**Background**

An after-school robotics club teaches gait programming. Each pair of learners needs a small 3D printed hexapod walker, on leads to a controller that stays on the bench. The club builds the walkers itself and repairs them between lessons.

**Goals**

- Walk forwards and backwards and turn both ways, all from the learner's own code.
- Move each pushing foot at least 20 mm along the table, and lift swinging feet at least 3 mm over mat edges.
- Carry 15 g of added equipment.
- Survive a learner holding a leg while the walker tries to move.
- Stop all motors from the bench at once, even with USB connected. A pulled-out lead must stop them too.

**Constraints**

- Volume: 20 a year.
- Cost: at most €45 in material and bought parts, bench set included.
- Walker with its cell: at most 170 g, so that it does little harm if it walks off a table.
- Footprint in any leg position, without leads: at most 110 mm long and 130 mm wide.
- Energy: one unprotected 18650 lithium-ion cell from the club's stock, 18.4 mm in diameter and 64.8 to 66.5 mm long. It is charged off the robot and changed without tools. A cell put in backwards must do no damage.
- Controller: the club's 5 V Nano-size module on a 400-point solderless breadboard, whose clips carry 1 A each. The module's USB socket must stay usable while the robot walks.
- Use: dry, indoors, on tables, at 10 to 30 °C.
- Repairs with hand tools only.

**Design reasoning**

## What the walker must carry and survive

At the mass limit with payload, the walker weighs 0.185 kg × 9.81 = 1.8 N. It must lift half its feet, swing them and push with the others. The second load case is a held leg, with a servo stalled against it. That case sizes the prints.

x runs forward from the line between the front hips, y to the left, z up from the table.

## How few motors can walk and turn

| Layout | Motor mass at 9 g each | Verdict |
|---|---|---|
| Three joints per leg, 18 servos | 162 g | Over 170 g once the 45 g cell is added |
| Two joints per leg, 12 servos | 108 g | 153 g with the cell leaves 17 g for everything else; four times the servo cost |
| One motor with cranks | lightest | Fixed gait, can't turn from code |
| Two swing servos and one tilt servo | 27 g | Chosen |

Each swing servo turns a front leg, and a link carries the motion to the rear leg on that side. The third servo rocks an arch whose two ends are the middle legs. Pressing one middle foot down lifts the corner feet on that side. They swing forward while the other side pushes. Unequal strokes turn the robot. The €45 limit also favours three servos.

## Fitting the cell, and staying upright

Laid lengthwise behind the arch, a 66.5 mm cell would start at x = -31.5 and end at -98. With the nose at 13.5, that makes 111.5 mm, over the limit. Laid across at x = -40.7, it also balances the servos: (45 × 40.7 + 27 × 6) / 72 puts the two groups' centre 28 mm behind the front hips. Over a full stroke the support triangles allow about 22 to 41 mm.

The hips are 56.5 mm apart and the link is 60 mm long. This sets the rear legs 14° back at neutral. A true parallelogram would bring the rear support limit in from 41 to about 38 mm.

## Stroke, lift and the gap under the arch

The front feet are 33.7 mm from their hips. A swing of ±20° gives 2 × 33.7 × sin 20° = 23 mm. The linkage turns the rear legs from 8° forward to 39° back, which also moves their feet 23 mm.

At 9° of tilt a middle foot reaches 5.3 mm below the level table plane. The body rolls by 5.3 / 97 = 0.055 rad, and the lowest swinging foot, 94 mm from the support line, rises 5.2 mm. The arch is then only about 1 mm above a link, so 9° is the limit.

## Torque at each axis

The servos are of the 9 g type: 0.117 N m stalled, with 0.06 N m taken as lasting.

- **Tilt:** a middle foot carries up to 55% of the weight. 0.55 × 1.8 × 0.049 = 0.049 N m. As it presses down it also scrubs about 4 mm inward, which can add 0.6 × 0.99 × 0.039 = 0.023 N m for a moment. Stalled, it presses with 0.117 / 0.049 = 2.4 N.
- **Swing:** the pushing side carries up to 0.9 N. With friction of 0.6, 0.6 × 0.9 × 0.034 = 0.018 N m. The link's gearing can raise this to 0.022 N m when the rear foot carries most of the load.
- **Rear hips:** the link's smallest lever at the front hip is 19 mm, so it carries at most 0.117 / 0.019 = 6.2 N.

A held front foot pushes back with 0.117 / 0.0337 = 3.5 N. At the knee, 31 mm up, the 4 × 4 mm bevelled shin sees 3.5 × 31 / 9.8 = 11 MPa. Printing the legs on their sides keeps this stress within the layers.

## Rear hips that tighten without binding

A screw clamped straight through leg and post would squeeze the plastic and lock the joint. Instead, a 4.5 × 22 mm brass bush takes the whole clamp. The leg is pressed on it, and the bush turns in a 14.3 mm high post reamed to 4.6 mm. End float is 0.3 mm. Play moves the foot 0.1 / 14.3 × 30.5 = 0.2 mm either way, plus the float. At the link pins, each link turns on a short brass bush that its screw clamps to the leg.

## Power on the walker, code on the bench

Three stalled servos at 0.9 A draw 2.7 A, too much for a 1 A breadboard clip. The converter and protection therefore ride under the frame, and all three servos plug in there. Only the controller, at 0.05 A, is fed through the breadboard. A tilt lead of its own to the bench would stop only that servo when pulled out, so the tilt servo's pulses come by the left tether. At peak, a cell at 3.7 V gives 2.75 × 5.3 / (3.7 × 0.88) = 4.5 A, taking 88% efficiency. An emptier cell, at the converter's 2.7 V limit, would have to give 6.1 A, over the 5 A fuse; fuse and cut-off voltage must be matched before release.

A toggle switch on the breadboard grounds a run line in the right tether. Opening it, or pulling out either tether, turns off a transistor ahead of the converter. A diode keeps USB power off the servos. Another transistor blocks a reversed cell. The board's tracks, fuse, transistors and diodes aren't in the model yet and must be drawn. The two power plugs have seven and six ways, so they can't be swapped. The tilt plug also fits upside down, so it must go in with its bevels up.

All three servo cases sit on the frame, so no lead crosses a joint. Each side tie grips its servo and two leads, and takes the tether's pull. The tilt tie grips its servo's lead against the frame.

## Pieces for twenty a year

Twenty sets don't repay a mould, so the shaped plastic pieces are printed. PLA is cheap and stiff, and softens near 60 °C, against 30 °C in the room; the heat of servos and board comes on top. Drilling and reaming give the holes their fits.

| Piece | Material | Process | What it asks of the shape |
|---|---|---|---|
| Frame | PLA | Printed flat | Flat underside; tapered catches with rounded roots |
| Four corner legs | PLA | Printed on their sides | One flat back; bosses run out to it |
| Rocker | PLA | Printed on its rear face | Horn pocket faces up |
| Two links | PLA | Printed on their tops | Deeper bar on the underside only |
| Belly cover | PLA | Printed on its floor | Open-topped tray |
| Two cell contacts | Phosphor bronze | Laser-cut, bent, nickel-plated | Constant-width strip |
| Power board | FR4 | Etched, assembled, soldered | Finger hole in the middle |
| Bushes and spacers | Brass | Bought | Standard tube sizes |
| Six foot caps | Soft PVC | Bought | 4.5 mm bore, pushed on |

Servos, horns, converter, connectors, ties and screws are also bought.

## Building it, and changing the cell

1. Screw in the swing servos, then the tilt servo by its lower ear.
2. Fit contacts and power board with their two shared screws, insert the power plugs and the tilt plug, and draw all three ties tight.
3. Centre the servos; fit horns, front legs and rear legs.
4. Screw on the belly cover, then fit the links.
5. Fit the rocker while the cell bay is empty, because its screw enters from there. Push on the caps.
6. Wire the breadboard and snap in the cell last.

A fingertip pushes the cell out through a 17 mm well in the cover and a 14 mm hole in the frame. The cell comes out before the cover is removed. Replacing a servo means cutting its tie; a new servo's lead must also be cut short and crimped into its plug.

## Check against the brief

- **Walk and turn from code:** provided by three independent servos; gait to be tested.
- **20 mm stroke:** 23 mm front and rear relative to the body; along the table it isn't shown. The middle foot doesn't step, so the body pivots or drags on it; the advance per step is to be worked out from the feet's friction and tested.
- **3 mm lift:** 5.2 mm by geometry, about 4.5 mm after rear hip play; servo play and bending to be tested.
- **15 g payload:** to be tested. At the mass limit, holding takes 0.049 of the lasting 0.06 N m, but lifting can take 0.07 N m for a moment, against 0.117 at stall. The payload has no seat of its own and must be tied on near the centre; a place for it, clear of the arch and the cell, is still to be drawn.
- **Held leg:** 11 MPa in a front shin and at most 12 MPa in a rear one, against about 50 MPa for PLA within its layers; servo gears and motor heat to be tested. A stalled servo heats with 0.9 × 5.3 = 4.8 W; how long it bears this must be worked out, and a cut-off added to suit.
- **Stop:** the switch and either tether cut off all three servos, and no other lead runs from the walker to the bench; to be tested with USB connected.
- **Reversed cell:** blocked in the circuit; to be tested.
- **170 g:** estimated at 115 g. Denser prints could bring it to about 147 g, so it must be weighed.
- **110 × 130 mm:** met, 95 × 117 mm over the whole swing. The uncut tie tails stand 107 mm high.
- **Cell:** met for 64.8 to 66.5 mm: the free contacts stand 62.4 mm apart, the end walls 66.8 mm, and the cradle is 18.8 mm wide for 18.4. Nothing on board charges it. Longer protected cells don't fit.
- **USB access:** met; rows a to f of the breadboard stay empty from the socket to the board's end.
- **Hand-tool repair:** met with screwdriver, spanner, side cutters, crimping pliers and new ties, if the soldered power board is replaced whole.
- **€45:** not costed, so not shown. Three servos, printed PLA and standard hardware help; the whole parts list, bench set included, must be priced.
- **20 a year:** met without moulds: 20 × 9 = 180 prints, under four a week.

Weak spots: the cell catches bend across the print layers and can snap if pried; their root stress at each cell change has yet to be worked out. The power board warms the PLA it lies against, which softens near 60 °C, so a long run at high load needs testing.

design.py (build123d, millimetres) builds the pieces and their assembly, and ends with product, the parts list, where each made piece names the folder of its shop programs. Its other words: bodies: what moves as one, the first standing still; joins: how the copies of a body hold; joints: a tree, each at 0 in the pose drawn; holds_by: the pair that keeps a setting, or hand, or load; loose: taken away before the rest moves; flexible: thin and springy; loops: pins that close a linkage; cables: drawn only; order: each copy with the way it comes from, and how far; show: about six seconds of the product at work; in_place: wound, tied or threaded where it sits; yearly: how many are made in a year; spec: the ratings, loads, sizes and flows of such a product; drives: what moves each axis; tools: tool points with their payload; balances: it walks, flies, swims or balances. Part 1 of 2:

FILE: design.py
"""Three-servo printed hexapod walker with its tether and breadboard controller.

x runs toward the servo end (the front), y to the robot's left, z up from the table.
The origin lies under the middle of the two front hips.
"""

import math

from build123d import *


LOW = (Align.CENTER, Align.CENTER, Align.MIN)
HIGH = (Align.CENTER, Align.CENTER, Align.MAX)
FLIP = Rot(180, 0, 0)
SIDES = (1, -1)  # left, right

# ---- Axes
HIP_Y = 21
WHEELBASE = 56.5
LINK_LENGTH = 60
FRONT_PIN = (-3, 20.5)  # behind and outward of the hip
REAR_PIN = (-2, 18.5)
SWING = 20  # each way from neutral
TILT = 9  # each way from level: the arch then stands 1 mm over a link, and the corner feet of one side 5 mm over the table
POSE = {1: -5, -1: 3}

# ---- 9 g servo, SG90 pattern; its z = 0 is the underside of the ears
SERVO_L, SERVO_W = 22.6, 12.2
SERVO_NOSE = SERVO_W / 2  # from the shaft to the near end of the case
SERVO_MID = SERVO_NOSE - SERVO_L / 2
SERVO_BELOW, SERVO_ABOVE = 15.9, 6.8
GEAR_BOSS_TOP, IDLER_BOSS_D = 10.8, 5.4
EAR_SPAN, EAR_T, EAR_PITCH, EAR_HOLE = 32.2, 2.5, 27.8, 2.1
LEAD_Z = -11.5
SPLINE_D, SPLINE_ROOT, SPLINE_TEETH, SPLINE_TOP = 4.8, 4.4, 21, 14
SPLINE_THREAD_DEPTH = 6.5
BUSH_Z, OUTPUT_GEAR_D, OUTPUT_GEAR_T = 6, 9, 1.5
HORN_HUB_D, HORN_H, HORN_SOCKET = 7, 4, 2.8
HORN_ARM, HORN_ROOT_D, HORN_TIP_D, HORN_T = 14, 6, 4, 1.5
HORN_Z = SPLINE_TOP - HORN_SOCKET
HORN_TOP = HORN_Z + HORN_H

# ---- Fits and holes
SEAT_PLAY = 0.3  # round a servo
POCKET_PLAY = 0.2  # round a horn
PIVOT_PLAY, PIVOT_FLOAT = 0.1, 0.3  # across and along a rear hip
PIVOT_PRESS = 0.02  # a rear leg on its bush; this fit carries no torque
LINK_PLAY, LINK_FLOAT = 0.25, 0.3
LEAD_IN, SMALL_LEAD_IN = 0.4, 0.3
M2, M2_HOLE, PILOT_D = 2, 2.2, 1.6  # the pilot is for 2 mm tapping screws
M2_NUT_FLATS, M2_WASHER_D, M2_WASHER_T = 4, 5, 0.3
HORN_SCREW_SINK_D, HORN_SCREW_SINK = 4.5, 1.4
PIN_D, PIN_HOLE = 2.5, 2.7
PIVOT_D, PIVOT_L, PIVOT_HOLE = 3, 30, 3.2
PIN_BUSH_D, PIN_BUSH_L = 4, 2.5  # brass spacers, clamped by the screws, are the journals
PIVOT_BUSH_D, PIVOT_BUSH_L = 4.5, 22  # it runs through hub and post from the screw's head to the washer, so 0.3 N m on the nut clamps only metal
PIVOT_HEAD_D, PIVOT_HEAD_H = 8, 1.2
PIN_BORE, PIVOT_BORE, HUB_BORE = PIN_BUSH_D + LINK_PLAY, PIVOT_BUSH_D + PIVOT_PLAY, PIVOT_BUSH_D - PIVOT_PRESS
WASHER_T, PIN_WASHER_D, PIVOT_WASHER_D = 0.5, 6, 7
WIDE_WASHER_D, WIDE_WASHER_T = 10, 0.8
BEAD = 0.03  # a washer rides on the crests of a printed side wall

# ---- Frame
DECK, PLATE_T = 18.5, 5.5
BELLY = DECK - PLATE_T
BAY_HALF, WAIST_HALF = 30, 29
NOSE_X, NOTCH_X, NOTCH_HALF, TAIL_X = 13.5, 7, 10, -58
PLATE_HALF = [(NOTCH_X, NOTCH_HALF), (NOSE_X, NOTCH_HALF), (NOSE_X, BAY_HALF), (-19, BAY_HALF), (-29, WAIST_HALF),
              (-59.5, WAIST_HALF), (-65.5, 23.5), (-65, 14.5), (TAIL_X, 7)]
PLATE_CORNER_R = 2
POST_TOP, POST_L, POST_W, POST_FOOT = 27.3, 11, 11, 2.3
SEAT_DEPTH = 0.8
TILT_X = -12.4  # underside of the tilt servo's ears
TILT_Z = DECK - SEAT_DEPTH + SERVO_L - SERVO_NOSE
SERVO_FOOT, SERVO_ROOF, TILT_ROOF = DECK - SERVO_BELOW, DECK + SERVO_ABOVE, TILT_Z + SERVO_NOSE
WINDOW_X, WINDOW_L = -27.3, 5
TIE_SLOT = (3.6, 1.6)
FRONT_EARS, REAR_EARS = ([(SERVO_MID + end * EAR_PITCH / 2, side * HIP_Y) for side in SIDES] for end in (1, -1))
LEAD_NOTCH_W, LEAD_NOTCH = M2_NUT_FLATS + 0.1, 1.7  # a swing servo's lead passes the plate under the front ear
EAR_NUT_Z = DECK - 2.4  # roof of the pocket that keeps the front ear's nut from turning
TILT_EAR = (TILT_X - EAR_T, 0, TILT_Z + SERVO_MID - EAR_PITCH / 2)  # where the tilt servo's lower ear is screwed to the frame
TILT_PILOT_DEPTH, CHANNEL_W = 7, 4.4  # that screw and its driver come from the nose, along a channel in the belly

# ---- Cell and its cradle; plus is on the left
CELL_D, CELL_L, CELL_X, CELL_Z = 18.4, 65, -40.7, 30.3
BUTTON_D, BUTTON_H, SLEEVE_D = 6.6, 1.2, 14
CRADLE_D = 18.8
RIB_Y, RIB_T, RIB_TIP = 8.8, 3, 3
CHOCK_Y, CHOCK_W, CHOCK_TOP, CHOCK_TIP, CHOCK_FOOT = 20.5, 7, 26.9, -29.5, -25.5
CRADLE_SPLIT = CELL_X + 4.5  # where the ribs end and the chocks begin
# Two catches under the arch reach over the cell, and spring 0.4 aside to let it pass the ribs' tips
CATCH_W, CATCH_ROOT, CATCH_TIP, CATCH_TOP, CATCH_ROOT_R = 4.5, 2.2, 0.9, 37, 2
CATCH_ANGLE, CATCH_PLAY = 34, 0.25  # the nose stands so far above the cell's middle, and so far off its sleeve
EJECT_D = 14  # a fingertip pushes the cell out from below
MARK_Y, MARK_L, MARK_W, MARK_DEPTH = 13.5, 5, 1.2, 0.6  # plus and minus, sunk in the deck under the cell
# The bay takes unprotected 18650 cells, flat-topped (64.8 to 65.3 long) or with a button (to 66.5)
# The cell floats between its contacts; the end walls only shield these, and take a knock before it overbends them
LONGEST_CELL = 66.5
STOP_Y = (LONGEST_CELL + SEAT_PLAY) / 2
END_W, END_TOP, END_WALL, END_LEAD_IN = 11, 29, 1.2, 1
CORBEL_Y, END_Y = 31, 35.5

# ---- Cell contacts
CONTACT_W, CONTACT_T, CONTACT_R = 6, 0.5, 1
CONTACT_LEAN, CONTACT_FLARE, CONTACT_LIP, CONTACT_LIP_R = 5, 45, 3.8, 1.5
CONTACT_FREE = 6.5  # degrees that the leaf leans in further without the cell: 1.3 mm at the crown, for about 5 N
CROWN_Z = CELL_Z - 0.8
GROOVE_DEPTH = 1
GROOVE_Z = DECK - GROOVE_DEPTH
CONTACT_SCREW_Y, CONTACT_HEEL = 22, 3.5
CONTACT_SEAT, FOOT_ROOM, GROOVE_BEVEL = 2.6, 1, 1.4  # beyond the screw's seat the floor falls away, so that foot and leaf spring as one: 2.7 mm to the back wall
SPACER_D, SPACER_HOLE = 4, 4.2  # a brass spacer leads the current through the plate, so the screw clamps no plastic and nothing is soldered

# ---- Power board under the plate, parts downward
BOARD_X, BOARD_T = CELL_X, 1.6
BOARD_SIDE, BOARD_NOTCH, BOARD_TAIL = 26, 24, [(-11.5, 17.5), (-16, 13)]
BOARD_HALF = [(18, 8), (11.8, 13), (11.8, BOARD_NOTCH), (4, BOARD_NOTCH), (2, BOARD_SIDE), (BOARD_TAIL[0][0], BOARD_SIDE), *BOARD_TAIL]
BOARD_EJECT_D = EJECT_D + 0.6
SOCKET_X, SOCKET_Y = BOARD_X + 5.5, 16  # middle of each socket's row of pins
PH_WAYS = {1: 7, -1: 6}  # the left plug has one way more, left empty, so that the two can't be swapped
PH_PITCH, PH_PIN, PH_DRILL = 2, 0.5, 0.75  # JST PH, side entry
PH_ROW = {side: (ways - 1) * PH_PITCH for side, ways in PH_WAYS.items()}
PH_W, PH_PLUG_W = ({side: row + ends for side, row in PH_ROW.items()} for ends in (3.9, 1.8))
PH_H, PH_BACK, PH_MOUTH, PH_DEPTH = 4.8, 1.35, 6.25, 4.85
PH_PLUG_L, PH_PLUG_H = 6.85, 3.4
PIN_DRILL, PIN_TAIL = 1, 3
MODULE_X, MODULE_W, MODULE_T, MODULE_PINS = BOARD_X + 14.2, 15.2, 1, 6  # step-up converter; x of its row of pins
TILT_PINS_X, TILT_PIN_DROP, TILT_PIN_REACH = BOARD_X + 16.4, 0.5, 4.3  # angled pins for the tilt servo's plug, which lies between module and frame
TILT_LEAD_Y, TILT_LEAD_Z = 4.1, BELLY - 0.7  # middle core of that servo's lead, where the tie grips it beside the channel
RELIEF_W, RELIEF_DEPTH = 3, 2.3  # pockets in the belly over the soldered pins
RESERVOIR_AT, RESERVOIR_D = (-6.4, -12.9), 6.3  # the 470 uF capacitor, from the board's middle

# ---- Belly cover: it shuts in both contact screws and all that lies ahead of the fuse and the protection; x from the board's middle
COVER_T, COVER_PLAY, COVER_BEVEL, ROOM_BEVEL = 1.2, 0.2, 4.5, 2.2
COVER_FLOOR = BELLY - BOARD_T - PH_H - COVER_PLAY
COVER_FOOT = COVER_FLOOR - COVER_T
COVER_FRONT, LUG_X, LUG_Y = 10.2, 2.7, SOCKET_Y + PH_W[-1] / 2 + COVER_PLAY  # the sockets and the finger well close the front between the lugs
COVER_HALF = [(COVER_FRONT, WAIST_HALF), (BOARD_TAIL[0][0], WAIST_HALF), *BOARD_TAIL]
ROOM_SIDE, ROOM_TAIL = BOARD_SIDE + COVER_PLAY, [(x + COVER_T, y - COVER_T / 2) for x, y in BOARD_TAIL]
ROOM_HALF = [(COVER_FRONT, LUG_Y), (LUG_X, LUG_Y), (LUG_X, ROOM_SIDE), (ROOM_TAIL[0][0], ROOM_SIDE), *ROOM_TAIL]
WELL_D = 17  # takes the finger up to the board
COVER_SCREWS = [(6.2, side * 26.5) for side in SIDES]
LUG_T, LUG_SINK_D = 3.6, 4.6
RECESS_CORNER = (SOCKET_X - BOARD_X - PH_BACK - COVER_PLAY, SOCKET_Y - PH_W[1] / 2 - COVER_PLAY)  # of the recess for the wider left socket
SINK_GAP = 3.6  # the left screw's counterbore opens so wide to that recess

# ---- Legs, links and rocker
LEG_T = 4
EDGE_BEVEL = 0.5  # along legs, links, rocker and deck
SPLAY = 6
CAP_D, CAP_BORE, CAP_L, CAP_TIP = 7.2, 4.5, 14, 2.6  # the bore stretches 5% round the leg
FRONT_BACK, FRONT_TOP, FRONT_UNDER = -6, 35, 30.6
FRONT_KNEE, FRONT_INNER_KNEE, FRONT_REACH = 27, 25, 33.5
PAD_R, PAD_SHOULDER, PAD_END, PAD_BEVEL = 6, (4.5, 19), 25, 1.5
REAR_BACK, REAR_TOP, REAR_UNDER = -5, 34.1, 29.6
REAR_HEEL, REAR_KNEE, REAR_INNER_KNEE, REAR_REACH = -8, 24, 22.3, 30.5
REAR_HUB_D, BOSS_D = 8, 6
REAR_WIDE, REAR_BLEND = 6, (11, 17, 25)  # the arm is so wide at its heel and by its boss; where that swelling starts, is fullest, and runs out
HEEL_R, HEEL_BEVEL, KNEE_R, INNER_KNEE_R = 4, 1.5, 3, 2
PIVOT_FOOT = BELLY - PIVOT_FLOAT
PIVOT_TOP = PIVOT_FOOT + PIVOT_BUSH_L
HUB_TOP = PIVOT_TOP - BEAD
BOSS_TOP = FRONT_TOP  # a washer on each boss spreads the clamp of the link bush
LINK_Z, LINK_W, LINK_T, EYE_D = BOSS_TOP + BEAD + WASHER_T, 5, PIN_BUSH_L - LINK_FLOAT, 8
WEB_DEPTH, WEB_START, WEB_RAMP = 1, 6, 6  # the bar is deeper than its eyes, on the underside
ROCKER_POCKET = 1.2
ROCKER_X = TILT_X - HORN_TOP + ROCKER_POCKET - LEG_T  # its rear face
ROCKER_REACH, ROCKER_LIFT = 49, 2
ROCKER_KNEE_R = 5
ROCKER_TOP = [(0, 11.6), (7, 11.6), (15, 10.3), (45.6, 16.3)]  # from the axis out to the knee
ROCKER_UNDER = [(43, 11.8), (20.5, 7.2), (18.5, -2), (16.5, -4), (4.5, -6), (0, -6)]

# ---- Cable ties
TIE_W, TIE_T, TIE_TIP = 2.5, 1, 5
TIE_HEAD = (4.6, 4.4, 3.6)
SIDE_TIE_X, SIDE_TIE_Y, SIDE_TAIL = -12.2, 28.1, 81
TILT_TIE_X, TILT_TAIL, TILT_TAIL_LEAN = 1.8, 55, 8  # its loop stands square, clear of the root of the servo's lead, which it grips under the frame; only the tail leans

# ---- Controller and tether; 2.54 mm grid
PITCH = 2.54
BREAD_AT, BREAD_L, BREAD_W, BREAD_H = (174.5, 45), 84, 63, 8.5
COLUMNS, BREAD_HOLE, BREAD_HOLE_DEPTH = 30, 0.9, 7
NANO_L, NANO_W, NANO_T, NANO_PINS, NANO_ROWS = 43.2, 17.8, 1.6, 15, 6 * PITCH
HEADER_H, PIN_W, PIN_L = 2.5, 0.64, 6
GRIP = 0.04  # spring clips grip the 0.64 square pins, and a detent the PH plugs; here pins and plug are that much over their holes
JUMPER_W, JUMPER_L = 2.5, 14
SERVO_PLUG = (7.8, 2.6, 15)
PLUG_RISE, PLUG_TURN = 27, -12
PLUGS = {"left": (127, -42, 12), "right": (139.5, -28, 22)}  # where each lead enters its plug
CORE_D = 1.2
BUNDLE_Y, BUNDLE_Z = HIP_Y - SERVO_W / 2 - 2 * CORE_D, BELLY - 2.2  # each side tie grips two flat leads on its servo's inner face
SWITCH_BODY, SWITCH_NECK_D, SWITCH_NECK_H = (8.1, 5.1, 8.6), 5, 5.6  # the stop, a toggle switch on the breadboard
LEVER_D, LEVER_L, LEVER_BALL, LEVER_THROW = 2.4, 10, 3.4, 24
LEVER_Z = SWITCH_BODY[2] + SWITCH_NECK_H - 1


def sin(degrees):
    return math.sin(math.radians(degrees))


def cos(degrees):
    return math.cos(math.radians(degrees))


def tan(degrees):
    return math.tan(math.radians(degrees))


def both_halves(half):
    """An outline from the points of its half on +y."""
    return half + [(x, -y) for x, y in reversed(half)]


def mouths(part, diameter, *heights):
    """The rims of the upright holes of one diameter, at the heights given."""
    return [e for e in part.edges().filter_by(GeomType.CIRCLE)
            if abs(e.radius - diameter / 2) < 0.001 and any(abs(e.arc_center.Z - z) < 0.001 for z in heights)]


# ---------------------------------------------------------------- printed pieces

def make_frame():
    with BuildPart() as frame:
        with BuildSketch(Plane.XY.offset(BELLY)) as plate:
            Polygon(*both_halves(PLATE_HALF), align=None)
            fillet(plate.vertices().filter_by(lambda v: abs(v.X - NOTCH_X) > 0.1), PLATE_CORNER_R)
        extrude(amount=PLATE_T)
        chamfer(frame.faces().sort_by(Axis.Z)[0].edges(), LEAD_IN)
        chamfer(frame.faces().sort_by(Axis.Z)[-1].edges(), EDGE_BEVEL)

        # the deck keeps its full width under the cradle and the posts
        with BuildSketch(Plane.XY.offset(DECK)):
            add(plate.sketch_local)
            split(bisect_by=Plane.YZ.offset(CHOCK_FOOT), keep=Keep.BOTTOM)
        extrude(amount=EDGE_BEVEL, dir=(0, 0, -1))

        # posts of the rear hips, with a sloping back
        for side in SIDES:
            with BuildSketch(Plane.XY.offset(DECK)):
                with Locations((-WHEELBASE - POST_FOOT / 2, side * HIP_Y)):
                    RectangleRounded(POST_L + POST_FOOT, POST_W, 3)
            with BuildSketch(Plane.XY.offset(POST_TOP)):
                with Locations((-WHEELBASE, side * HIP_Y)):
                    RectangleRounded(POST_L, POST_W, 3)
            loft()

        # cradle of the cell: two ribs behind and under it, two chocks in front
        rib = [(TAIL_X, DECK), (CRADLE_SPLIT, DECK), (CRADLE_SPLIT, CELL_Z), (CELL_X - CRADLE_D / 2 - RIB_TIP, CELL_Z)]
        chock = [(CRADLE_SPLIT, DECK), (CHOCK_FOOT, DECK), (CHOCK_TIP, CHOCK_TOP), (CRADLE_SPLIT, CHOCK_TOP)]
        for outline, y, width in ((rib, RIB_Y, RIB_T), (chock, CHOCK_Y, CHOCK_W)):
            with BuildSketch(*(Plane.XZ.offset(side * y) for side in SIDES)):
                Polygon(*outline, align=None)
                with Locations((CELL_X, CELL_Z + (CRADLE_D - CELL_D) / 2)):
                    Circle(CRADLE_D / 2, mode=Mode.SUBTRACT)
            extrude(amount=width / 2, both=True)

        # catches over the cell; they bend across the layers, so they taper and their roots are rounded
        inner, nose_r = CELL_X + CRADLE_D / 2, CELL_D / 2 + CATCH_PLAY
        nose_x, nose_z = CELL_X + nose_r * cos(CATCH_ANGLE), CELL_Z + nose_r * sin(CATCH_ANGLE)
        neck_z = nose_z - (inner - nose_x) / tan(CATCH_ANGLE)
        with BuildSketch(*(Plane.XZ.offset(side * (WAIST_HALF - CATCH_W / 2)) for side in SIDES)) as catch:
            Polygon((inner, DECK), (inner + CATCH_ROOT, DECK), (inner + CATCH_TIP, neck_z), (inner + CATCH_TIP / 2, CATCH_TOP),
                    (inner - CATCH_TIP / 2, CATCH_TOP), (nose_x, nose_z), (inner, neck_z), align=None)
            with Locations((inner + CATCH_ROOT / 2, DECK)):
                Rectangle(CATCH_ROOT + 3 * CATCH_ROOT_R, EDGE_BEVEL, align=(Align.CENTER, Align.MAX))
            fillet(catch.vertices().group_by(Axis.Y)[1].sort_by(Axis.X)[1:-1], CATCH_ROOT_R)
        extrude(amount=CATCH_W / 2, both=True)

        # end walls on corbels, each with a groove that clocks its contact and leaves foot and leaf room to spring
        heel, back, sump = CONTACT_SCREW_Y - CONTACT_HEEL - SEAT_PLAY, END_Y - END_WALL, GROOVE_Z - FOOT_ROOM
        for side in SIDES:
            across = Plane((CELL_X, 0, 0), x_dir=(0, side, 0), z_dir=(side, 0, 0))
            with BuildSketch(across):
                Polygon((CHOCK_Y, BELLY), (CORBEL_Y, BELLY), (END_Y, BELLY + END_Y - CORBEL_Y), (END_Y, END_TOP), (STOP_Y + END_LEAD_IN, END_TOP),
                        (STOP_Y, END_TOP - END_LEAD_IN), (STOP_Y, DECK), (CHOCK_Y, DECK), align=None)
            extrude(amount=END_W / 2, both=True)
            with BuildSketch(across):
                Polygon((heel, GROOVE_Z), (CONTACT_SCREW_Y + CONTACT_SEAT, GROOVE_Z), (back - GROOVE_BEVEL, sump), (back, sump + GROOVE_BEVEL),
                        (back, END_TOP), (heel, END_TOP), align=None)
            extrude(amount=(CONTACT_W + SEAT_PLAY) / 2, both=True, mode=Mode.SUBTRACT)

        # windows for the swing servos' cases; a seat for the tilt servo, and a slot for its lower ear
        with Locations([(SERVO_MID, side * HIP_Y, DECK) for side in SIDES]):
            Box(SERVO_L + SEAT_PLAY, SERVO_W + SEAT_PLAY, PLATE_T, align=HIGH, mode=Mode.SUBTRACT)
        with Locations((TILT_X + (SERVO_BELOW - SERVO_ABOVE) / 2, 0, DECK)):
            Box(SERVO_BELOW + SERVO_ABOVE + SEAT_PLAY, SERVO_W + SEAT_PLAY, SEAT_DEPTH, align=HIGH, mode=Mode.SUBTRACT)
        deck = frame.faces().filter_by(Plane.XY).filter_by_position(Axis.Z, DECK, DECK).sort_by(SortBy.AREA)[-1]
        chamfer([e for rim in deck.inner_wires() if rim.center().X > CHOCK_FOOT + 1 for e in rim.edges()], LEAD_IN)
        slot, floor = (EAR_T + SEAT_PLAY) / 2, DECK - SEAT_DEPTH
        with BuildSketch(Plane((TILT_EAR[0] + slot, 0, 0), x_dir=(0, 0, 1), z_dir=(0, 1, 0))):
            Polygon(*both_halves([(floor, slot + LEAD_IN), (floor - LEAD_IN, slot), (BELLY, slot)]), align=None)
        extrude(amount=(SERVO_W + SEAT_PLAY) / 2, both=True, mode=Mode.SUBTRACT)

        # channel and pilot for the screw of that ear; under the servo the channel is open to the seat
        with Locations((TILT_X, 0, BELLY)):
            ahead = (Align.MIN, Align.CENTER, Align.MIN)
            Box(NOTCH_X - TILT_X, CHANNEL_W, TILT_EAR[2] + CHANNEL_W / 2 - BELLY, align=ahead, mode=Mode.SUBTRACT)
            Box(SERVO_BELOW + SEAT_PLAY / 2, CHANNEL_W, PLATE_T, align=ahead, mode=Mode.SUBTRACT)
        with Locations(Plane(TILT_EAR, z_dir=(1, 0, 0))):
            CounterSinkHole(PILOT_D / 2, PILOT_D / 2 + SMALL_LEAD_IN, TILT_PILOT_DEPTH, counter_sink_angle=90)

        # notches for the swing servos' leads, which run into the holes and nut pockets of the front ears' screws
        with Locations([(SERVO_NOSE + SEAT_PLAY / 2, side * HIP_Y, DECK) for side in SIDES]):
            Box(2 * LEAD_NOTCH, LEAD_NOTCH_W, PLATE_T, align=HIGH, mode=Mode.SUBTRACT)
        with BuildSketch(Plane.XY.offset(BELLY)), Locations(FRONT_EARS):
            RegularPolygon(LEAD_NOTCH_W / 2, 6, major_radius=False)
        extrude(amount=EAR_NUT_Z - BELLY, mode=Mode.SUBTRACT)
        with Locations([(x, y, DECK) for x, y in FRONT_EARS]):
            Hole(M2_HOLE / 2, PLATE_T)

        # window under the horn, and slots for the ties
        with BuildSketch(Plane.XY.offset(DECK)):
            with Locations((WINDOW_X, 0)):
                RectangleRounded(WINDOW_L, SERVO_W + SEAT_PLAY, 1)
            with Locations([(TILT_TIE_X, side * (SERVO_W + TIE_SLOT[1]) / 2) for side in SIDES]):
                Rectangle(*TIE_SLOT)
            with Locations([(SIDE_TIE_X, side * BUNDLE_Y + side * (CORE_D - TIE_T / 2)) for side in SIDES]):
                Rectangle(TIE_SLOT[0], TIE_SLOT[1] + 2 * CORE_D)
        extrude(amount=-PLATE_T, mode=Mode.SUBTRACT)

        # pockets over the board's pins, polarity marks, the finger hole, and holes for the contacts' spacers
        with BuildSketch(Plane.XY.offset(BELLY)):
            for side in SIDES:
                with Locations((SOCKET_X, side * SOCKET_Y)):
                    RectangleRounded(RELIEF_W, PH_ROW[side] + RELIEF_W, 0.5)
            with Locations((MODULE_X, 0)):
                RectangleRounded(RELIEF_W, (MODULE_PINS - 1) * PITCH + RELIEF_W, 0.5)
            with Locations((TILT_PINS_X, TILT_LEAD_Y)):
                RectangleRounded(RELIEF_W, 2 * PITCH + RELIEF_W, 0.5)
        extrude(amount=RELIEF_DEPTH, mode=Mode.SUBTRACT)
        with BuildSketch(Plane.XY.offset(DECK)):
            with Locations([(CELL_X, side * MARK_Y) for side in SIDES]):
                Rectangle(MARK_L, MARK_W)
            with Locations((CELL_X, MARK_Y)):
                Rectangle(MARK_W, MARK_L)
        extrude(amount=-MARK_DEPTH, mode=Mode.SUBTRACT)
        with Locations((CELL_X, 0, DECK)):
            Hole(EJECT_D / 2, PLATE_T)
        with Locations([(CELL_X, side * CONTACT_SCREW_Y, DECK) for side in SIDES]):
            Hole(SPACER_HOLE / 2, PLATE_T)

        # bores of the rear hips, and pilots of the rear ears' screws
        with Locations([(-WHEELBASE, side * HIP_Y, POST_TOP) for side in SIDES]):
            Hole(PIVOT_BORE / 2)
        with Locations([(x, y, DECK) for x, y in REAR_EARS]):
            Hole(PILOT_D / 2, PLATE_T)
        chamfer(mouths(frame, PIVOT_BORE, POST_TOP) + mouths(frame, PILOT_D, DECK) + mouths(frame, SPACER_HOLE, GROOVE_Z), SMALL_LEAD_IN)

        # pilots of the belly cover's screws
        with Locations([Plane((BOARD_X + x, y, BELLY), z_dir=(0, 0, -1)) for x, y in COVER_SCREWS]):
            CounterSinkHole(PILOT_D / 2, PILOT_D / 2 + SMALL_LEAD_IN, PLATE_T, counter_sink_angle=90)
    return frame.part


def shin(reach, lift, splay, along, across=0):
    """A point of a leg's straight end: so far up from the tip of its cap, and so far out from its centre line."""
    along -= CAP_D / 2
    return (reach - along * sin(splay) + across * cos(splay), lift + CAP_D / 2 + along * cos(splay) + across * sin(splay))


def leg_outline(upper, under, reach, lift=0, splay=SPLAY, knee=KNEE_R):
    """A leg's side view: along its top to the knee, in an arc down into the cap, and back along its underside."""
    outer, inner = (shin(reach, lift, splay, CAP_L, way * LEG_T / 2) for way in (1, -1))
    sole = [shin(reach, lift, splay, CAP_TIP, way * LEG_T / 2) for way in (1, -1)]
    with BuildSketch() as outline:
        with BuildLine():
            Polyline(*under, *upper)
            TangentArc(outer, upper[-1], tangent=(-sin(splay), cos(splay)))
            Polyline(outer, *sole, inner)
            TangentArc(inner, under[0], tangent=(-sin(splay), cos(splay)))
        make_face()
        for corner, radius in ((upper[-1], knee), (under[0], INNER_KNEE_R)):
            fillet(outline.vertices().sort_by_distance((*corner, 0))[0], radius)
        chamfer(outline.vertices().sort_by(Axis.Y)[:2], EDGE_BEVEL)  # lead-in for the cap
    return outline.sketch


def horn_outline(arms, play=0):
    """A horn from above: its hub, and a tapering arm toward each of the ends given."""
    with BuildSketch() as outline:
        Circle((HORN_HUB_D + play) / 2)
        for end in arms:
            with Locations((0, end * HORN_ARM)):
                Circle((HORN_TIP_D + play) / 2)
            root, tip = end * (HORN_ROOT_D + play) / 2, end * (HORN_TIP_D + play) / 2
            Polygon((root, 0), (tip, end * HORN_ARM), (-tip, end * HORN_ARM), (-root, 0), align=None)
    return outline.sketch


def boss_outline(centre, diameter, back):
    """A round boss that runs out square to the leg's back, on which the leg is printed."""
    with BuildSketch() as outline:
        with Locations(centre):
            Circle(diameter / 2)
            Rectangle(centre[0] - back, diameter, align=(Align.MAX, Align.CENTER))
    return outline.sketch


def leg_bar(side_view, back):
    """A leg's side view, made solid forward from its back, with bevelled edges."""
    with BuildPart() as bar:
        extrude(Plane.YZ.offset(back) * side_view, LEG_T, dir=(1, 0, 0))
        chamfer(bar.faces().filter_by(Plane.YZ).edges(), EDGE_BEVEL)
    return bar.part


def make_left_front_leg():
    with BuildPart() as leg:
        # pad over the horn
        with BuildSketch(Plane.XY.offset(FRONT_UNDER)):
            with BuildLine():
                Polyline((PAD_R, 0), PAD_SHOULDER, (FRONT_BACK + LEG_T, PAD_END), (FRONT_BACK, PAD_END),
                         (FRONT_BACK, -PAD_R / 2), (FRONT_BACK / 2, -PAD_R), (0, -PAD_R))
                RadiusArc((0, -PAD_R), (PAD_R, 0), -PAD_R)
            make_face()
        extrude(amount=FRONT_TOP - FRONT_UNDER)
        chamfer(leg.faces().sort_by(Axis.Z)[-1].edges().filter_by(lambda e: e.center().X > 0), PAD_BEVEL)
        chamfer(leg.faces().sort_by(Axis.X)[0].edges().filter_by(Axis.Y), EDGE_BEVEL)

        side_view = leg_outline([(0, FRONT_TOP), (FRONT_KNEE, FRONT_TOP)], [(FRONT_INNER_KNEE, FRONT_UNDER), (0, FRONT_UNDER)], FRONT_REACH)
        add(leg_bar(side_view, FRONT_BACK))
        extrude(Plane.XY.offset(FRONT_UNDER) * boss_outline(FRONT_PIN, BOSS_D, FRONT_BACK), BOSS_TOP - FRONT_UNDER)

        # pocket for the single-arm horn of a 9 g servo
        extrude(Plane.XY.offset(FRONT_UNDER) * horn_outline([1], POCKET_PLAY), DECK + HORN_TOP - FRONT_UNDER, mode=Mode.SUBTRACT)
        chamfer(leg.faces().filter_by(Plane.XY).sort_by(Axis.Z)[0].inner_wires()[0].edges(), LEAD_IN)
        with Locations((0, 0, FRONT_TOP)):
            CounterSinkHole(M2_HOLE / 2, M2_HOLE / 2 + SMALL_LEAD_IN, counter_sink_angle=90)
        with Locations((*FRONT_PIN, BOSS_TOP)):
            Hole(PIN_HOLE / 2)
        chamfer(mouths(leg, PIN_HOLE, BOSS_TOP), SMALL_LEAD_IN)
    return leg.part


def make_right_front_leg():
    with BuildPart() as leg:
        add(make_left_front_leg())
        mirror(about=Plane.XZ, mode=Mode.REPLACE)
    return leg.part


def make_left_rear_leg():
    narrow, wide = REAR_BACK + LEG_T - EDGE_BEVEL, REAR_BACK + REAR_WIDE
    with BuildPart() as leg:
        side_view = leg_outline([(0, REAR_TOP), (REAR_KNEE, REAR_TOP)], [(REAR_INNER_KNEE, REAR_UNDER), (0, REAR_UNDER)], REAR_REACH)

        # a swelling that blends the link's boss into arm and knee
        extrude(Plane.YZ.offset(narrow) * side_view, REAR_WIDE, dir=(1, 0, 0))
        with BuildSketch():
            Polygon(*zip((narrow, wide, narrow), REAR_BLEND), align=None)
        extrude(amount=REAR_TOP, mode=Mode.INTERSECT)
        add(leg_bar(side_view, REAR_BACK))

        # round heel
        with BuildPart() as heel:
            with Locations((REAR_BACK, 0, REAR_UNDER)):
                Box(REAR_WIDE, -REAR_HEEL, REAR_TOP - REAR_UNDER, align=(Align.MIN, Align.MAX, Align.MIN))
            fillet(heel.faces().sort_by(Axis.Y)[0].edges().sort_by(Axis.X)[-1], HEEL_R)
            chamfer(heel.faces().sort_by(Axis.Y)[0].edges().sort_by(Axis.X)[0], HEEL_BEVEL)
            chamfer(heel.faces().sort_by(Axis.Z)[-1].edges().sort_by(Axis.Y)[:-1], EDGE_BEVEL)

        # hub, with a low cone under the screw's head, and the link's boss
        extrude(Plane.XY.offset(POST_TOP) * boss_outline((0, 0), REAR_HUB_D, REAR_BACK), REAR_TOP - EDGE_BEVEL - POST_TOP)
        with Locations((0, 0, POST_TOP)):
            Cylinder(REAR_HUB_D / 2, REAR_TOP - POST_TOP, align=LOW)
        with Locations((0, 0, REAR_TOP)):
            Cone(REAR_HUB_D / 2, REAR_HUB_D / 2 - (HUB_TOP - REAR_TOP), HUB_TOP - REAR_TOP, align=LOW)
        extrude(Plane.XY.offset(REAR_UNDER) * boss_outline(REAR_PIN, BOSS_D, REAR_BACK), BOSS_TOP - REAR_UNDER)
        with Locations((0, 0, HUB_TOP)):
            Hole(HUB_BORE / 2)  # the bush goes right through
        chamfer(mouths(leg, HUB_BORE, POST_TOP, HUB_TOP), SMALL_LEAD_IN)
        with Locations((*REAR_PIN, BOSS_TOP)):
            Hole(PIN_HOLE / 2)
        chamfer(mouths(leg, PIN_HOLE, BOSS_TOP), SMALL_LEAD_IN)
    return leg.part


def make_right_rear_leg():
    with BuildPart() as leg:
        add(make_left_rear_leg())
        mirror(about=Plane.XZ, mode=Mode.REPLACE)
    return leg.part


def make_rocker():
    """Both middle legs; the origin is on the tilt axis, in the rear face."""
    with BuildPart() as rocker:
        side_view = leg_outline(ROCKER_TOP, ROCKER_UNDER, ROCKER_REACH, ROCKER_LIFT - TILT_Z, splay=0, knee=ROCKER_KNEE_R)
        extrude(Plane.YZ * side_view, LEG_T, dir=(1, 0, 0))
        mirror(about=Plane.XZ)
        chamfer(rocker.faces().filter_by(Plane.YZ).edges(), EDGE_BEVEL)

        # pocket for the double-arm horn of a 9 g servo
        front = Plane((LEG_T, 0, 0), x_dir=(0, 0, -1), z_dir=(1, 0, 0))
        extrude(front * horn_outline([1, -1], POCKET_PLAY), -ROCKER_POCKET, mode=Mode.SUBTRACT)
        chamfer(rocker.faces().sort_by(Axis.X)[-1].inner_wires()[0].edges(), SMALL_LEAD_IN)
        with Locations(-Plane.YZ):
            CounterBoreHole(M2_HOLE / 2, HORN_SCREW_SINK_D / 2, HORN_SCREW_SINK)
    return rocker.part


def make_link():
    eyes = [(0, 0), (LINK_LENGTH, 0)]
    with BuildPart() as link:
        with BuildSketch() as plan:
            Rectangle(LINK_LENGTH, LINK_W, align=(Align.MIN, Align.CENTER))
            with Locations(eyes):
                Circle(EYE_D / 2)
            fillet(plan.vertices().filter_by(lambda v: abs(abs(v.Y) - LINK_W / 2) < 0.001), 3)
        extrude(amount=LINK_T)
        chamfer(link.faces().sort_by(Axis.Z)[-1].edges(), EDGE_BEVEL)
        with BuildSketch(Plane.XZ):
            with Locations((LINK_LENGTH / 2, 0)):
                Trapezoid(LINK_LENGTH - 2 * WEB_START, WEB_DEPTH, math.degrees(math.atan2(WEB_DEPTH, WEB_RAMP)), rotation=180, align=(Align.CENTER, Align.MIN))
        extrude(amount=LINK_W / 2, both=True)
        with Locations([(x, y, LINK_T) for x, y in eyes]):
            Hole(PIN_BORE / 2)
        chamfer(mouths(link, PIN_BORE, 0), SMALL_LEAD_IN)
    return link.part


def make_belly_cover():
    """A tray under the power board; the origin is on the table, under the board's middle"""
    with BuildPart() as cover:
        with BuildSketch(Plane.XY.offset(COVER_FOOT)):
            Polygon(*both_halves(COVER_HALF), align=None)
        extrude(amount=BELLY - COVER_FOOT)
        chamfer(cover.edges().filter_by(Axis.X).group_by(Axis.Z)[0], COVER_BEVEL)

        # room for the board's parts, round the wall of the finger well
        with BuildPart(mode=Mode.SUBTRACT) as room:
            with BuildSketch(Plane.XY.offset(COVER_FLOOR)):
                Polygon(*both_halves(ROOM_HALF), align=None)
                Circle(WELL_D / 2 + COVER_T, mode=Mode.SUBTRACT)
            extrude(amount=BELLY - COVER_FLOOR)
            sides = room.edges().filter_by(Axis.X).group_by(Axis.Z)[0].sort_by(Axis.Y)
            chamfer([sides[0], sides[-1]], ROOM_BEVEL)

        # the board's edge locates the side walls, which bear on the frame
        with BuildSketch(Plane.XY.offset(BELLY)):
            Polygon(*BOARD_OUTLINE, align=None)
            offset(amount=COVER_PLAY, kind=Kind.INTERSECTION)
        extrude(amount=-BOARD_T - COVER_PLAY, mode=Mode.SUBTRACT)
        chamfer([e for top in cover.faces().group_by(Axis.Z)[-1] for e in top.edges()], SMALL_LEAD_IN)

        # finger well, a hole that the capacitor's can fills, and the screws' holes
        with Locations(Pos(0, 0, COVER_FOOT) * FLIP):
            CounterSinkHole(WELL_D / 2, WELL_D / 2 + LEAD_IN, counter_sink_angle=90)
        with Locations((*RESERVOIR_AT, COVER_FLOOR)):
            CounterSinkHole(RESERVOIR_D / 2 + SEAT_PLAY, RESERVOIR_D / 2 + SEAT_PLAY + SMALL_LEAD_IN, COVER_T, counter_sink_angle=90)
        with Locations([Pos(x, y, COVER_FOOT) * FLIP for x, y in COVER_SCREWS]):
            CounterBoreHole(M2_HOLE / 2, LUG_SINK_D / 2, BELLY - LUG_T - COVER_FOOT)

        # recess for the left socket in lug and well; a rib carries the well's wall round its corner
        with Locations((*RECESS_CORNER, COVER_FOOT)):
            Cylinder(COVER_T, BELLY - BOARD_T - COVER_PLAY - COVER_FOOT, align=LOW)
        with Locations((*RECESS_CORNER, COVER_FLOOR)):
            Box(COVER_FRONT - RECESS_CORNER[0], BOARD_NOTCH + COVER_PLAY - RECESS_CORNER[1], BELLY - COVER_FLOOR, align=Align.MIN, mode=Mode.SUBTRACT)
        with Locations((*COVER_SCREWS[0], COVER_FOOT)):
            Box(SINK_GAP, LUG_SINK_D / 2, BELLY - LUG_T - COVER_FOOT, align=(Align.CENTER, Align.MAX, Align.MIN), mode=Mode.SUBTRACT)
    return cover.part


# ---------------------------------------------------------------- cell contact and power board

CONTACT_MID_R = CONTACT_R + CONTACT_T / 2
CONTACT_BENDS = (90 + CONTACT_LEAN, CONTACT_LEAN + CONTACT_FLARE)  # root, crown
# The crown of the leaf bears on the cell's pole; these are the straight lengths of the leaf, and of the foot beyond its screw.
CONTACT_LEAF = (CROWN_Z - GROOVE_Z - CONTACT_T / 2 - CONTACT_MID_R * (1 + 2 * sin(CONTACT_LEAN))) / cos(CONTACT_LEAN)
CONTACT_FOOT = CELL_L / 2 + CONTACT_T / 2 + CONTACT_MID_R * (1 - 2 * cos(CONTACT_LEAN)) + CONTACT_LEAF * sin(CONTACT_LEAN) - CONTACT_SCREW_Y


def make_cell_contact():
    """Foot, leaf and lead-in lip of one strip, with the origin under its screw hole"""
    root, crown = CONTACT_BENDS
    with BuildPart() as contact:
        with BuildSketch(Plane.YZ):
            with BuildLine():
                run = Line((-CONTACT_HEEL, CONTACT_T / 2), (CONTACT_FOOT, CONTACT_T / 2))
                for turn, length in ((root, CONTACT_LEAF), (-crown, CONTACT_LIP)):
                    bend = JernArc(run @ 1, run % 1, CONTACT_MID_R, turn)
                    run = PolarLine(bend @ 1, length, direction=bend % 1)
            trace(line_width=CONTACT_T)
        extrude(amount=CONTACT_W / 2, both=True)
        fillet([e for e in contact.edges() if e.length < 2 * CONTACT_T and e.center().Z > contact.part.bounding_box().max.Z - CONTACT_T], CONTACT_LIP_R)
        with Locations((0, 0, CONTACT_T)):
            Hole(M2_HOLE / 2)
    return contact.part


def on_board(x, y):
    """A point under the frame, in the board's own coordinates."""
    return (x - BOARD_X, -y)


BOARD_OUTLINE = both_halves(BOARD_HALF)
BOARD_TERMINALS = [on_board(CELL_X, side * CONTACT_SCREW_Y) for side in SIDES]
BOARD_SOCKET_PINS = {side: [on_board(SOCKET_X, side * SOCKET_Y + PH_ROW[side] / 2 - k * PH_PITCH) for k in range(PH_WAYS[side])] for side in SIDES}
BOARD_MODULE_PINS = [on_board(MODULE_X, (k - (MODULE_PINS - 1) / 2) * PITCH) for k in range(MODULE_PINS)]
BOARD_TILT_PINS = [on_board(TILT_PINS_X, TILT_LEAD_Y + k * PITCH) for k in (1, 0, -1)]


def make_power_board():
    with BuildPart() as board:
        with BuildSketch():
            Polygon(*BOARD_OUTLINE, align=None)
            Circle(BOARD_EJECT_D / 2, mode=Mode.SUBTRACT)
            for places, diameter in ((BOARD_TERMINALS, M2_HOLE), (BOARD_SOCKET_PINS[1] + BOARD_SOCKET_PINS[-1], PH_DRILL), (BOARD_MODULE_PINS + BOARD_TILT_PINS, PIN_DRILL)):
                with Locations(places):
                    Circle(diameter / 2, mode=Mode.SUBTRACT)
        extrude(amount=BOARD_T)
    return board.part


# ---------------------------------------------------------------- bought pieces

def make_servo_case():
    with BuildPart() as case:
        with BuildSketch(Plane.XY.offset(-SERVO_BELOW)):
            with Locations((SERVO_MID, 0)):
                RectangleRounded(SERVO_L, SERVO_W, 0.6)
        extrude(amount=SERVO_BELOW + SERVO_ABOVE)

        # ears with slotted holes
        with BuildSketch():
            with Locations((SERVO_MID, 0)):
                RectangleRounded(EAR_SPAN, SERVO_W, 0.8)
                with GridLocations(EAR_PITCH, 0, 2, 1):
                    Circle(EAR_HOLE / 2, mode=Mode.SUBTRACT)
                with GridLocations(EAR_SPAN, 0, 2, 1):
                    Rectangle(EAR_SPAN - EAR_PITCH, 1.1, mode=Mode.SUBTRACT)
        extrude(amount=EAR_T)

        # domes over the output gear and the idlers
        with BuildSketch(Plane.XY.offset(SERVO_ABOVE)):
            Circle(SERVO_W / 2 - 0.2)
            with Locations((-SERVO_NOSE, 0)):
                Circle(IDLER_BOSS_D / 2)
        extrude(amount=GEAR_BOSS_TOP - SERVO_ABOVE)
        fillet(case.faces().sort_by(Axis.Z)[-1].edges(), 0.4)

        # seams of the top and bottom covers
        with BuildSketch(Plane.XY.offset(LEAD_Z), Plane.XY.offset(-1)):
            with Locations((SERVO_MID, 0)):
                Rectangle(SERVO_L + 1, SERVO_W + 1)
                RectangleRounded(SERVO_L - 0.4, SERVO_W - 0.4, 0.4, mode=Mode.SUBTRACT)
        extrude(amount=0.15, both=True, mode=Mode.SUBTRACT)

        # lead slot, sunk heads of the four case screws, and the output's bush
        with Locations((SERVO_NOSE, 0, LEAD_Z)):
            Box(2, 3 * CORE_D + 0.4, CORE_D + 0.2, mode=Mode.SUBTRACT)
        with Locations((SERVO_MID, 0, -SERVO_BELOW)), GridLocations(SERVO_L - 3.4, SERVO_W - 3.4, 2, 2):
            Cylinder(1.1, 0.5, align=LOW, mode=Mode.SUBTRACT)
            Box(1.4, 0.35, 0.9, align=LOW, mode=Mode.SUBTRACT)
        with Locations((0, 0, BUSH_Z)):
            Cylinder(SPLINE_D / 2 + 0.05, GEAR_BOSS_TOP, align=LOW, mode=Mode.SUBTRACT)
        with Locations((0, 0, BUSH_Z - OUTPUT_GEAR_T / 2)):
            Cylinder(OUTPUT_GEAR_D / 2 + 0.2, OUTPUT_GEAR_T + 0.1, mode=Mode.SUBTRACT)
    return case.part


def spline_outline():
    """The 21-tooth, 4.8 mm spline of a 9 g servo."""
    step = 180 / SPLINE_TEETH
    radii = [SPLINE_D / 2, SPLINE_ROOT / 2] * SPLINE_TEETH
    with BuildSketch() as outline:
        Polygon(*[(r * cos(k * step), r * sin(k * step)) for k, r in enumerate(radii)], align=None)
    return outline.sketch


def make_servo_output():
    with BuildPart() as output:
        with Locations((0, 0, BUSH_Z)):
            Cylinder(OUTPUT_GEAR_D / 2, OUTPUT_GEAR_T, align=HIGH)
            Cylinder(SPLINE_D / 2, GEAR_BOSS_TOP - BUSH_Z, align=LOW)
        extrude(Plane.XY.offset(GEAR_BOSS_TOP) * spline_outline(), SPLINE_TOP - GEAR_BOSS_TOP)
        with Locations((0, 0, SPLINE_TOP)):
            Hole(M2 / 2, SPLINE_THREAD_DEPTH)
    return output.part


def make_horn(arms):
    with BuildPart() as horn:
        Cylinder(HORN_HUB_D / 2, HORN_H, align=LOW)
        extrude(Plane.XY.offset(HORN_H) * horn_outline(arms), -HORN_T)
        extrude(spline_outline(), HORN_SOCKET, mode=Mode.SUBTRACT)
        with Locations((0, 0, HORN_H)):
            Hole(M2_HOLE / 2)
        with Locations([(0, end * (HORN_ARM - 2 * k), HORN_H) for end in arms for k in range(5)]):
            Hole(0.5)
    return horn.part


def make_foot_cap():
    """Its tip is at the origin."""
    with BuildPart() as cap:
        with BuildSketch(Plane.XZ):
            with BuildLine():
                RadiusArc((0, 0), (CAP_D / 2, CAP_D / 2), -CAP_D / 2)
                Polyline((CAP_D / 2, CAP_D / 2), (CAP_D / 2, CAP_L), (CAP_BORE / 2, CAP_L), (CAP_BORE / 2, CAP_TIP), (0, CAP_TIP), (0, 0))
            make_face()
        revolve(axis=Axis.Z)
        fillet(mouths(cap, CAP_D, CAP_L), 0.4)
    return cap.part

def make_cable_tie(bundle, tail, lean=0):
    """A tie drawn tight round the (y, z) corners of a bundle. The origin is its last corner, where the tail rises through the head."""
    y, z = bundle[-1]
    corners = [(a - y, b - z) for a, b in bundle]
    with BuildPart() as tie:
        with BuildSketch(Plane.YZ):
            Polygon(*corners, align=None)
            offset(amount=TIE_T)
            Polygon(*corners, align=None, mode=Mode.SUBTRACT)
        extrude(amount=TIE_W / 2, both=True)
        with Locations((0, TIE_T / 2, 0)):
            Box(*TIE_HEAD, align=LOW)
        fillet(tie.edges().filter_by(lambda e: abs(abs(e.center().X) - TIE_HEAD[0] / 2) < 0.001 and e.center().Z > 1), 0.6)
        with BuildSketch(Plane.XZ.offset(-TIE_T / 2)):
            with Locations(Pos(0, TIE_T) * Rot(0, 0, -lean)):
                Polygon((-TIE_W / 2, 0), (TIE_W / 2, 0), (TIE_W / 2, tail - TIE_TIP), (TIE_W / 3, tail),
                        (-TIE_W / 3, tail), (-TIE_W / 2, tail - TIE_TIP), align=None)
        extrude(amount=TIE_T / 2, both=True)
    return tie.part


def make_side_tie():
    inner, outer = HIP_Y - SERVO_W / 2, HIP_Y + SERVO_W / 2
    leads = [(BUNDLE_Y, BUNDLE_Z + way * 1.2 * CORE_D) for way in (1, -1)]
    return make_cable_tie([(inner, SERVO_ROOF), *leads, (inner, SERVO_FOOT), (outer, SERVO_FOOT), (BAY_HALF, BELLY + LEAD_IN), (BAY_HALF, DECK),
                           (SIDE_TIE_Y, SERVO_ROOF)], SIDE_TAIL)


def make_tilt_tie():
    half, low = SERVO_W / 2, TILT_LEAD_Z - CORE_D / 2
    return make_cable_tie([(-half, TILT_ROOF), (-half, low), (1.5 * CORE_D - TILT_LEAD_Y, low), (half, BELLY), (half, TILT_ROOF)],
                          TILT_TAIL, -TILT_TAIL_LEAN)


def make_cell():
    with BuildPart() as cell:
        Cylinder(CELL_D / 2, CELL_L - BUTTON_H, align=LOW)
        fillet(cell.edges().filter_by(GeomType.CIRCLE), 0.5)
        Cylinder(BUTTON_D / 2, CELL_L, align=LOW)
        with Locations((0, 0, 0), (0, 0, CELL_L - BUTTON_H)):
            Torus(SLEEVE_D / 2, 0.3, mode=Mode.SUBTRACT)  # edges of the sleeve
    return cell.part


def make_pan_screw(d, length, head_d, head_h, point=0):
    """A cross-recessed pan head screw; a tapping screw has a point."""
    with BuildPart() as screw:
        with BuildSketch(Plane.XZ):
            with BuildLine():
                end = [(0.1 * d, -length), (d / 2, point - length)] if point else [(0.38 * d, -length), (d / 2, 0.12 * d - length)]
                rim = Polyline((0.3 * head_d, head_h), (0, head_h), (0, -length), *end, (d / 2, 0), (head_d / 2, 0), (head_d / 2, 0.45 * head_h))
                SagittaArc(rim @ 1, rim @ 0, -0.12 * head_h)
            make_face()
        revolve(axis=Axis.Z)
        with Locations((0, 0, head_h)), PolarLocations(0, 2, angular_range=180):
            Box(0.52 * head_d, 0.12 * head_d, 0.6 * head_h, align=HIGH, mode=Mode.SUBTRACT)
    return screw.part


def make_wafer_screw(d, length, head_d, head_h):
    """A cross-recessed screw with a wide, flat head."""
    with BuildPart() as screw:
        Cylinder(head_d / 2, head_h, align=LOW)
        fillet(screw.faces().sort_by(Axis.Z)[-1].edges(), head_h / 2)
        Cylinder(d / 2, length, align=HIGH)
        chamfer(screw.faces().sort_by(Axis.Z)[0].edges(), 0.12 * d)
        with Locations((0, 0, head_h)), PolarLocations(0, 2, angular_range=180):
            Box(0.9 * d, 0.2 * d, 0.8 * head_h, align=HIGH, mode=Mode.SUBTRACT)
    return screw.part


def make_lock_nut(d, flats, hexagon_h, height):
    with BuildPart() as nut:
        with BuildSketch():
            RegularPolygon(flats / 2, 6, major_radius=False)
        extrude(amount=hexagon_h)
        Cylinder(0.47 * flats, height, align=LOW)
        fillet(nut.faces().sort_by(Axis.Z)[-1].edges(), 0.35)
        Hole(d / 2)
    return nut.part


def make_ring(bore, outside, length):
    """A washer or spacer."""
    with BuildPart() as ring:
        Cylinder(outside / 2, length, align=LOW)
        Hole(bore / 2)
    return ring.part


def make_step_up_module():
    """It stands on a header, whose middle is the origin"""
    top = HEADER_H + MODULE_T
    with BuildPart() as module:
        Box(HEADER_H, MODULE_PINS * PITCH, HEADER_H, align=LOW)
        with Locations((0, 0, -PIN_TAIL)), GridLocations(0, PITCH, 1, MODULE_PINS):
            Box(PIN_W, PIN_W, PIN_TAIL + top + 1, align=LOW)
        with Locations(((MODULE_W - PITCH) / 2, 0, HEADER_H)):
            Box(MODULE_W, MODULE_W, MODULE_T, align=LOW)
        with Locations((10, 3.5, top)):
            Box(6.6, 6.6, 3, align=LOW)  # inductor
        with Locations((4, 3.5, top)):
            Box(2.5, 2, 0.9, align=LOW)  # regulator
        with Locations((8, -4, top)), GridLocations(2.6, 0, 4, 1):
            Box(1.6, 3.2, 1.6, align=LOW)  # capacitors
    return module.part


def make_tilt_header():
    """Three angled pins: the origin is the middle of their row on the board, and they point to +x"""
    with BuildPart() as header:
        with Locations((TILT_PIN_REACH, 0, TILT_PIN_DROP)):
            Box(HEADER_H, 3 * PITCH, HEADER_H, align=(Align.MAX, Align.CENTER, Align.CENTER))
            with GridLocations(0, PITCH, 1, 3):
                Box(PIN_L, BREAD_HOLE + GRIP, PIN_W, align=(Align.MIN, Align.CENTER, Align.CENTER))
                Box(TILT_PIN_REACH + PIN_W / 2, PIN_W, PIN_W, align=(Align.MAX, Align.CENTER, Align.CENTER))
        with Locations((0, 0, TILT_PIN_DROP)), GridLocations(0, PITCH, 1, 3):
            Box(PIN_W, PIN_W, PIN_TAIL + TILT_PIN_DROP, align=HIGH)
    return header.part


def make_power_socket(side):
    """JST S7B-PH-K on the left, S6B-PH-K on the right: the origin is the middle of its row of pins on the board, and the mouth faces +x"""
    with BuildPart() as socket:
        with Locations(((PH_MOUTH - PH_BACK) / 2, 0, 0)):
            Box(PH_MOUTH + PH_BACK, PH_W[side], PH_H, align=LOW)
        with Locations((PH_MOUTH - PH_DEPTH / 2, 0, PH_H / 2)):
            Box(PH_DEPTH, PH_PLUG_W[side] - GRIP, PH_PLUG_H - GRIP, mode=Mode.SUBTRACT)
            Box(PH_DEPTH, PH_PLUG_W[side] - 2 * PH_PITCH + POCKET_PLAY, PH_H, align=LOW, mode=Mode.SUBTRACT)  # keyway
        with GridLocations(0, PH_PITCH, 1, PH_WAYS[side]):
            Box(PH_PIN, PH_PIN, PIN_TAIL, align=HIGH)
    return socket.part


def make_power_plug(side):
    """JST PHR-7 on the left, PHR-6 on the right: the origin is the middle of its nose"""
    with BuildPart() as plug:
        Box(PH_PLUG_L, PH_PLUG_W[side], PH_PLUG_H, align=(Align.MIN, Align.CENTER, Align.CENTER))
        Box(PH_DEPTH, PH_PLUG_W[side] - 2 * PH_PITCH, PH_H / 2, align=(Align.MIN, Align.CENTER, Align.MIN))  # key
        with Locations((PH_PLUG_L, 0, 0)):
            Box(1, PH_W[side], PH_PLUG_H, align=(Align.MAX, Align.CENTER, Align.CENTER))  # grip
            with GridLocations(0, PH_PITCH, 1, PH_WAYS[side]):
                Box(2, 1.5, 1.8, mode=Mode.SUBTRACT)
    return plug.part


def make_stop_switch():
    """A toggle switch with three pins on the 2.54 grid; it stands on z = 0"""
    with BuildPart() as switch:
        Box(*SWITCH_BODY, align=LOW)
        Cylinder(SWITCH_NECK_D / 2, SWITCH_BODY[2] + SWITCH_NECK_H, align=LOW)
        with GridLocations(PITCH, 0, 3, 1):
            Box(BREAD_HOLE + GRIP, PIN_W, PIN_L, align=HIGH)
        with Locations((0, 0, LEVER_Z)):
            Sphere(LEVER_BALL / 2 + 0.05, mode=Mode.SUBTRACT)
            Cylinder(LEVER_BALL / 2 - 0.1, SWITCH_NECK_H, align=LOW, mode=Mode.SUBTRACT)
    return switch.part


def make_stop_lever():
    """The origin is the middle of its ball"""
    with BuildPart() as lever:
        Cylinder(LEVER_D / 2, LEVER_L, align=LOW)
        fillet(lever.faces().sort_by(Axis.Z)[-1].edges(), 1)
        Sphere(LEVER_BALL / 2)
    return lever.part


def hole(column, row):
    """A breadboard hole, from the board's middle: columns 1 to 30 from the left, rows a to j from the near side."""
    k = "abcde  fghij".index(row)
    return ((column - (COLUMNS + 1) / 2) * PITCH, (k - 5.5) * PITCH)


def make_breadboard():
    with BuildPart() as board:
        with BuildSketch():
            RectangleRounded(BREAD_L, BREAD_W, 1.5)
        extrude(amount=BREAD_H)
        chamfer(board.faces().sort_by(Axis.Z)[-1].edges(), 0.4)
        with Locations((0, 0, BREAD_H)):
            Box(COLUMNS * PITCH + 2, 2.6, 2, align=HIGH, mode=Mode.SUBTRACT)
        with Locations([(0, side * 7.5 * PITCH, BREAD_H) for side in SIDES]):
            Box(BREAD_L, 0.4, 0.4, align=HIGH, mode=Mode.SUBTRACT)  # seams of the rail strips
        with BuildSketch(Plane.XY.offset(BREAD_H)):
            with Locations([hole(column + 1, row) for column in range(COLUMNS) for row in "abcdefghij"]):
                Rectangle(BREAD_HOLE, BREAD_HOLE)
            with GridLocations(6 * PITCH, 19 * PITCH, 5, 2), GridLocations(PITCH, PITCH, 5, 2):
                Rectangle(BREAD_HOLE, BREAD_HOLE)
        extrude(amount=-BREAD_HOLE_DEPTH, mode=Mode.SUBTRACT)
    return board.part


def make_controller():
    """A Nano module; its headers stand on z = 0, its USB socket faces +x."""
    top = HEADER_H + NANO_T
    with BuildPart() as nano:
        with Locations((0, 0, HEADER_H)):
            Box(NANO_L, NANO_W, NANO_T, align=LOW)
        with GridLocations(NANO_L - 2.6, NANO_ROWS, 2, 2):
            Hole(0.8)
        with GridLocations(0, NANO_ROWS, 1, 2):
            Box(NANO_PINS * PITCH, HEADER_H, HEADER_H, align=LOW)
        with Locations((0, 0, -PIN_L)), GridLocations(PITCH, NANO_ROWS, NANO_PINS, 2):
            Box(BREAD_HOLE + GRIP, PIN_W, PIN_L + top + 1, align=LOW)
        with Locations((-NANO_L / 2 + PITCH, 0, top)), GridLocations(PITCH, PITCH, 2, 3):
            Hole(0.5)  # programming header, not fitted
        with Locations((7, 0, top)):
            Box(7, 7, 1.1, rotation=(0, 0, 45), align=LOW)  # microcontroller
        with Locations((-5, 0, top)):
            Box(3.6, 6, 1.6, align=LOW)  # reset button
            Box(1.4, 2.6, 2.4, align=LOW)
        with Locations((-11, 0, top)), GridLocations(0, 2.4, 1, 4):
            Box(2, 1.2, 0.8, align=LOW)  # lamps
        with Locations((NANO_L / 2 - 3, 0, top)):
            Box(9, 7.7, 4, align=LOW)  # mini USB socket
        with Locations((NANO_L / 2, 0, top + 2)):
            Box(8, 6.9, 3.1, mode=Mode.SUBTRACT)
    return nano.part


def make_jumper_end():
    """A jumper wire's housing stands on z = 0, with its pin below."""
    with BuildPart() as end:
        Box(JUMPER_W, JUMPER_W, JUMPER_L, align=LOW)
        Box(BREAD_HOLE + GRIP, PIN_W, PIN_L, align=HIGH)
        with Locations((0, 0, JUMPER_L)):
            Box(1.7, 1.7, 1, align=HIGH, mode=Mode.SUBTRACT)
        with Locations((0, JUMPER_W / 2, 5)):
            Box(1.4, 0.6, 2, mode=Mode.SUBTRACT)  # latch window
    return end.part


def make_servo_plug():
    """The lead enters at z = 0; three sockets open at the top."""
    width, thickness, length = SERVO_PLUG
    with BuildPart() as plug:
        Box(width, thickness, length, align=LOW)
        chamfer(plug.edges().filter_by(Axis.Z).group_by(Axis.Y)[0], 0.5)  # polarising bevels
        with GridLocations(PITCH, 0, 3, 1):
            Box(1.7, 1.7, 1, align=LOW, mode=Mode.SUBTRACT)
        with Locations((0, 0, length)), GridLocations(PITCH, 0, 3, 1):
            Box(BREAD_HOLE, BREAD_HOLE, BREAD_HOLE_DEPTH, align=HIGH, mode=Mode.SUBTRACT)
        with Locations((0, thickness / 2, length - 5)), GridLocations(PITCH, 0, 3, 1):
            Box(1.4, 0.6, 2, mode=Mode.SUBTRACT)  # latch windows
    return plug.part


# ---------------------------------------------------------------- places

def front_hip(side):
    return Pos(0, side * HIP_Y) * Rot(0, 0, -side * POSE[side])
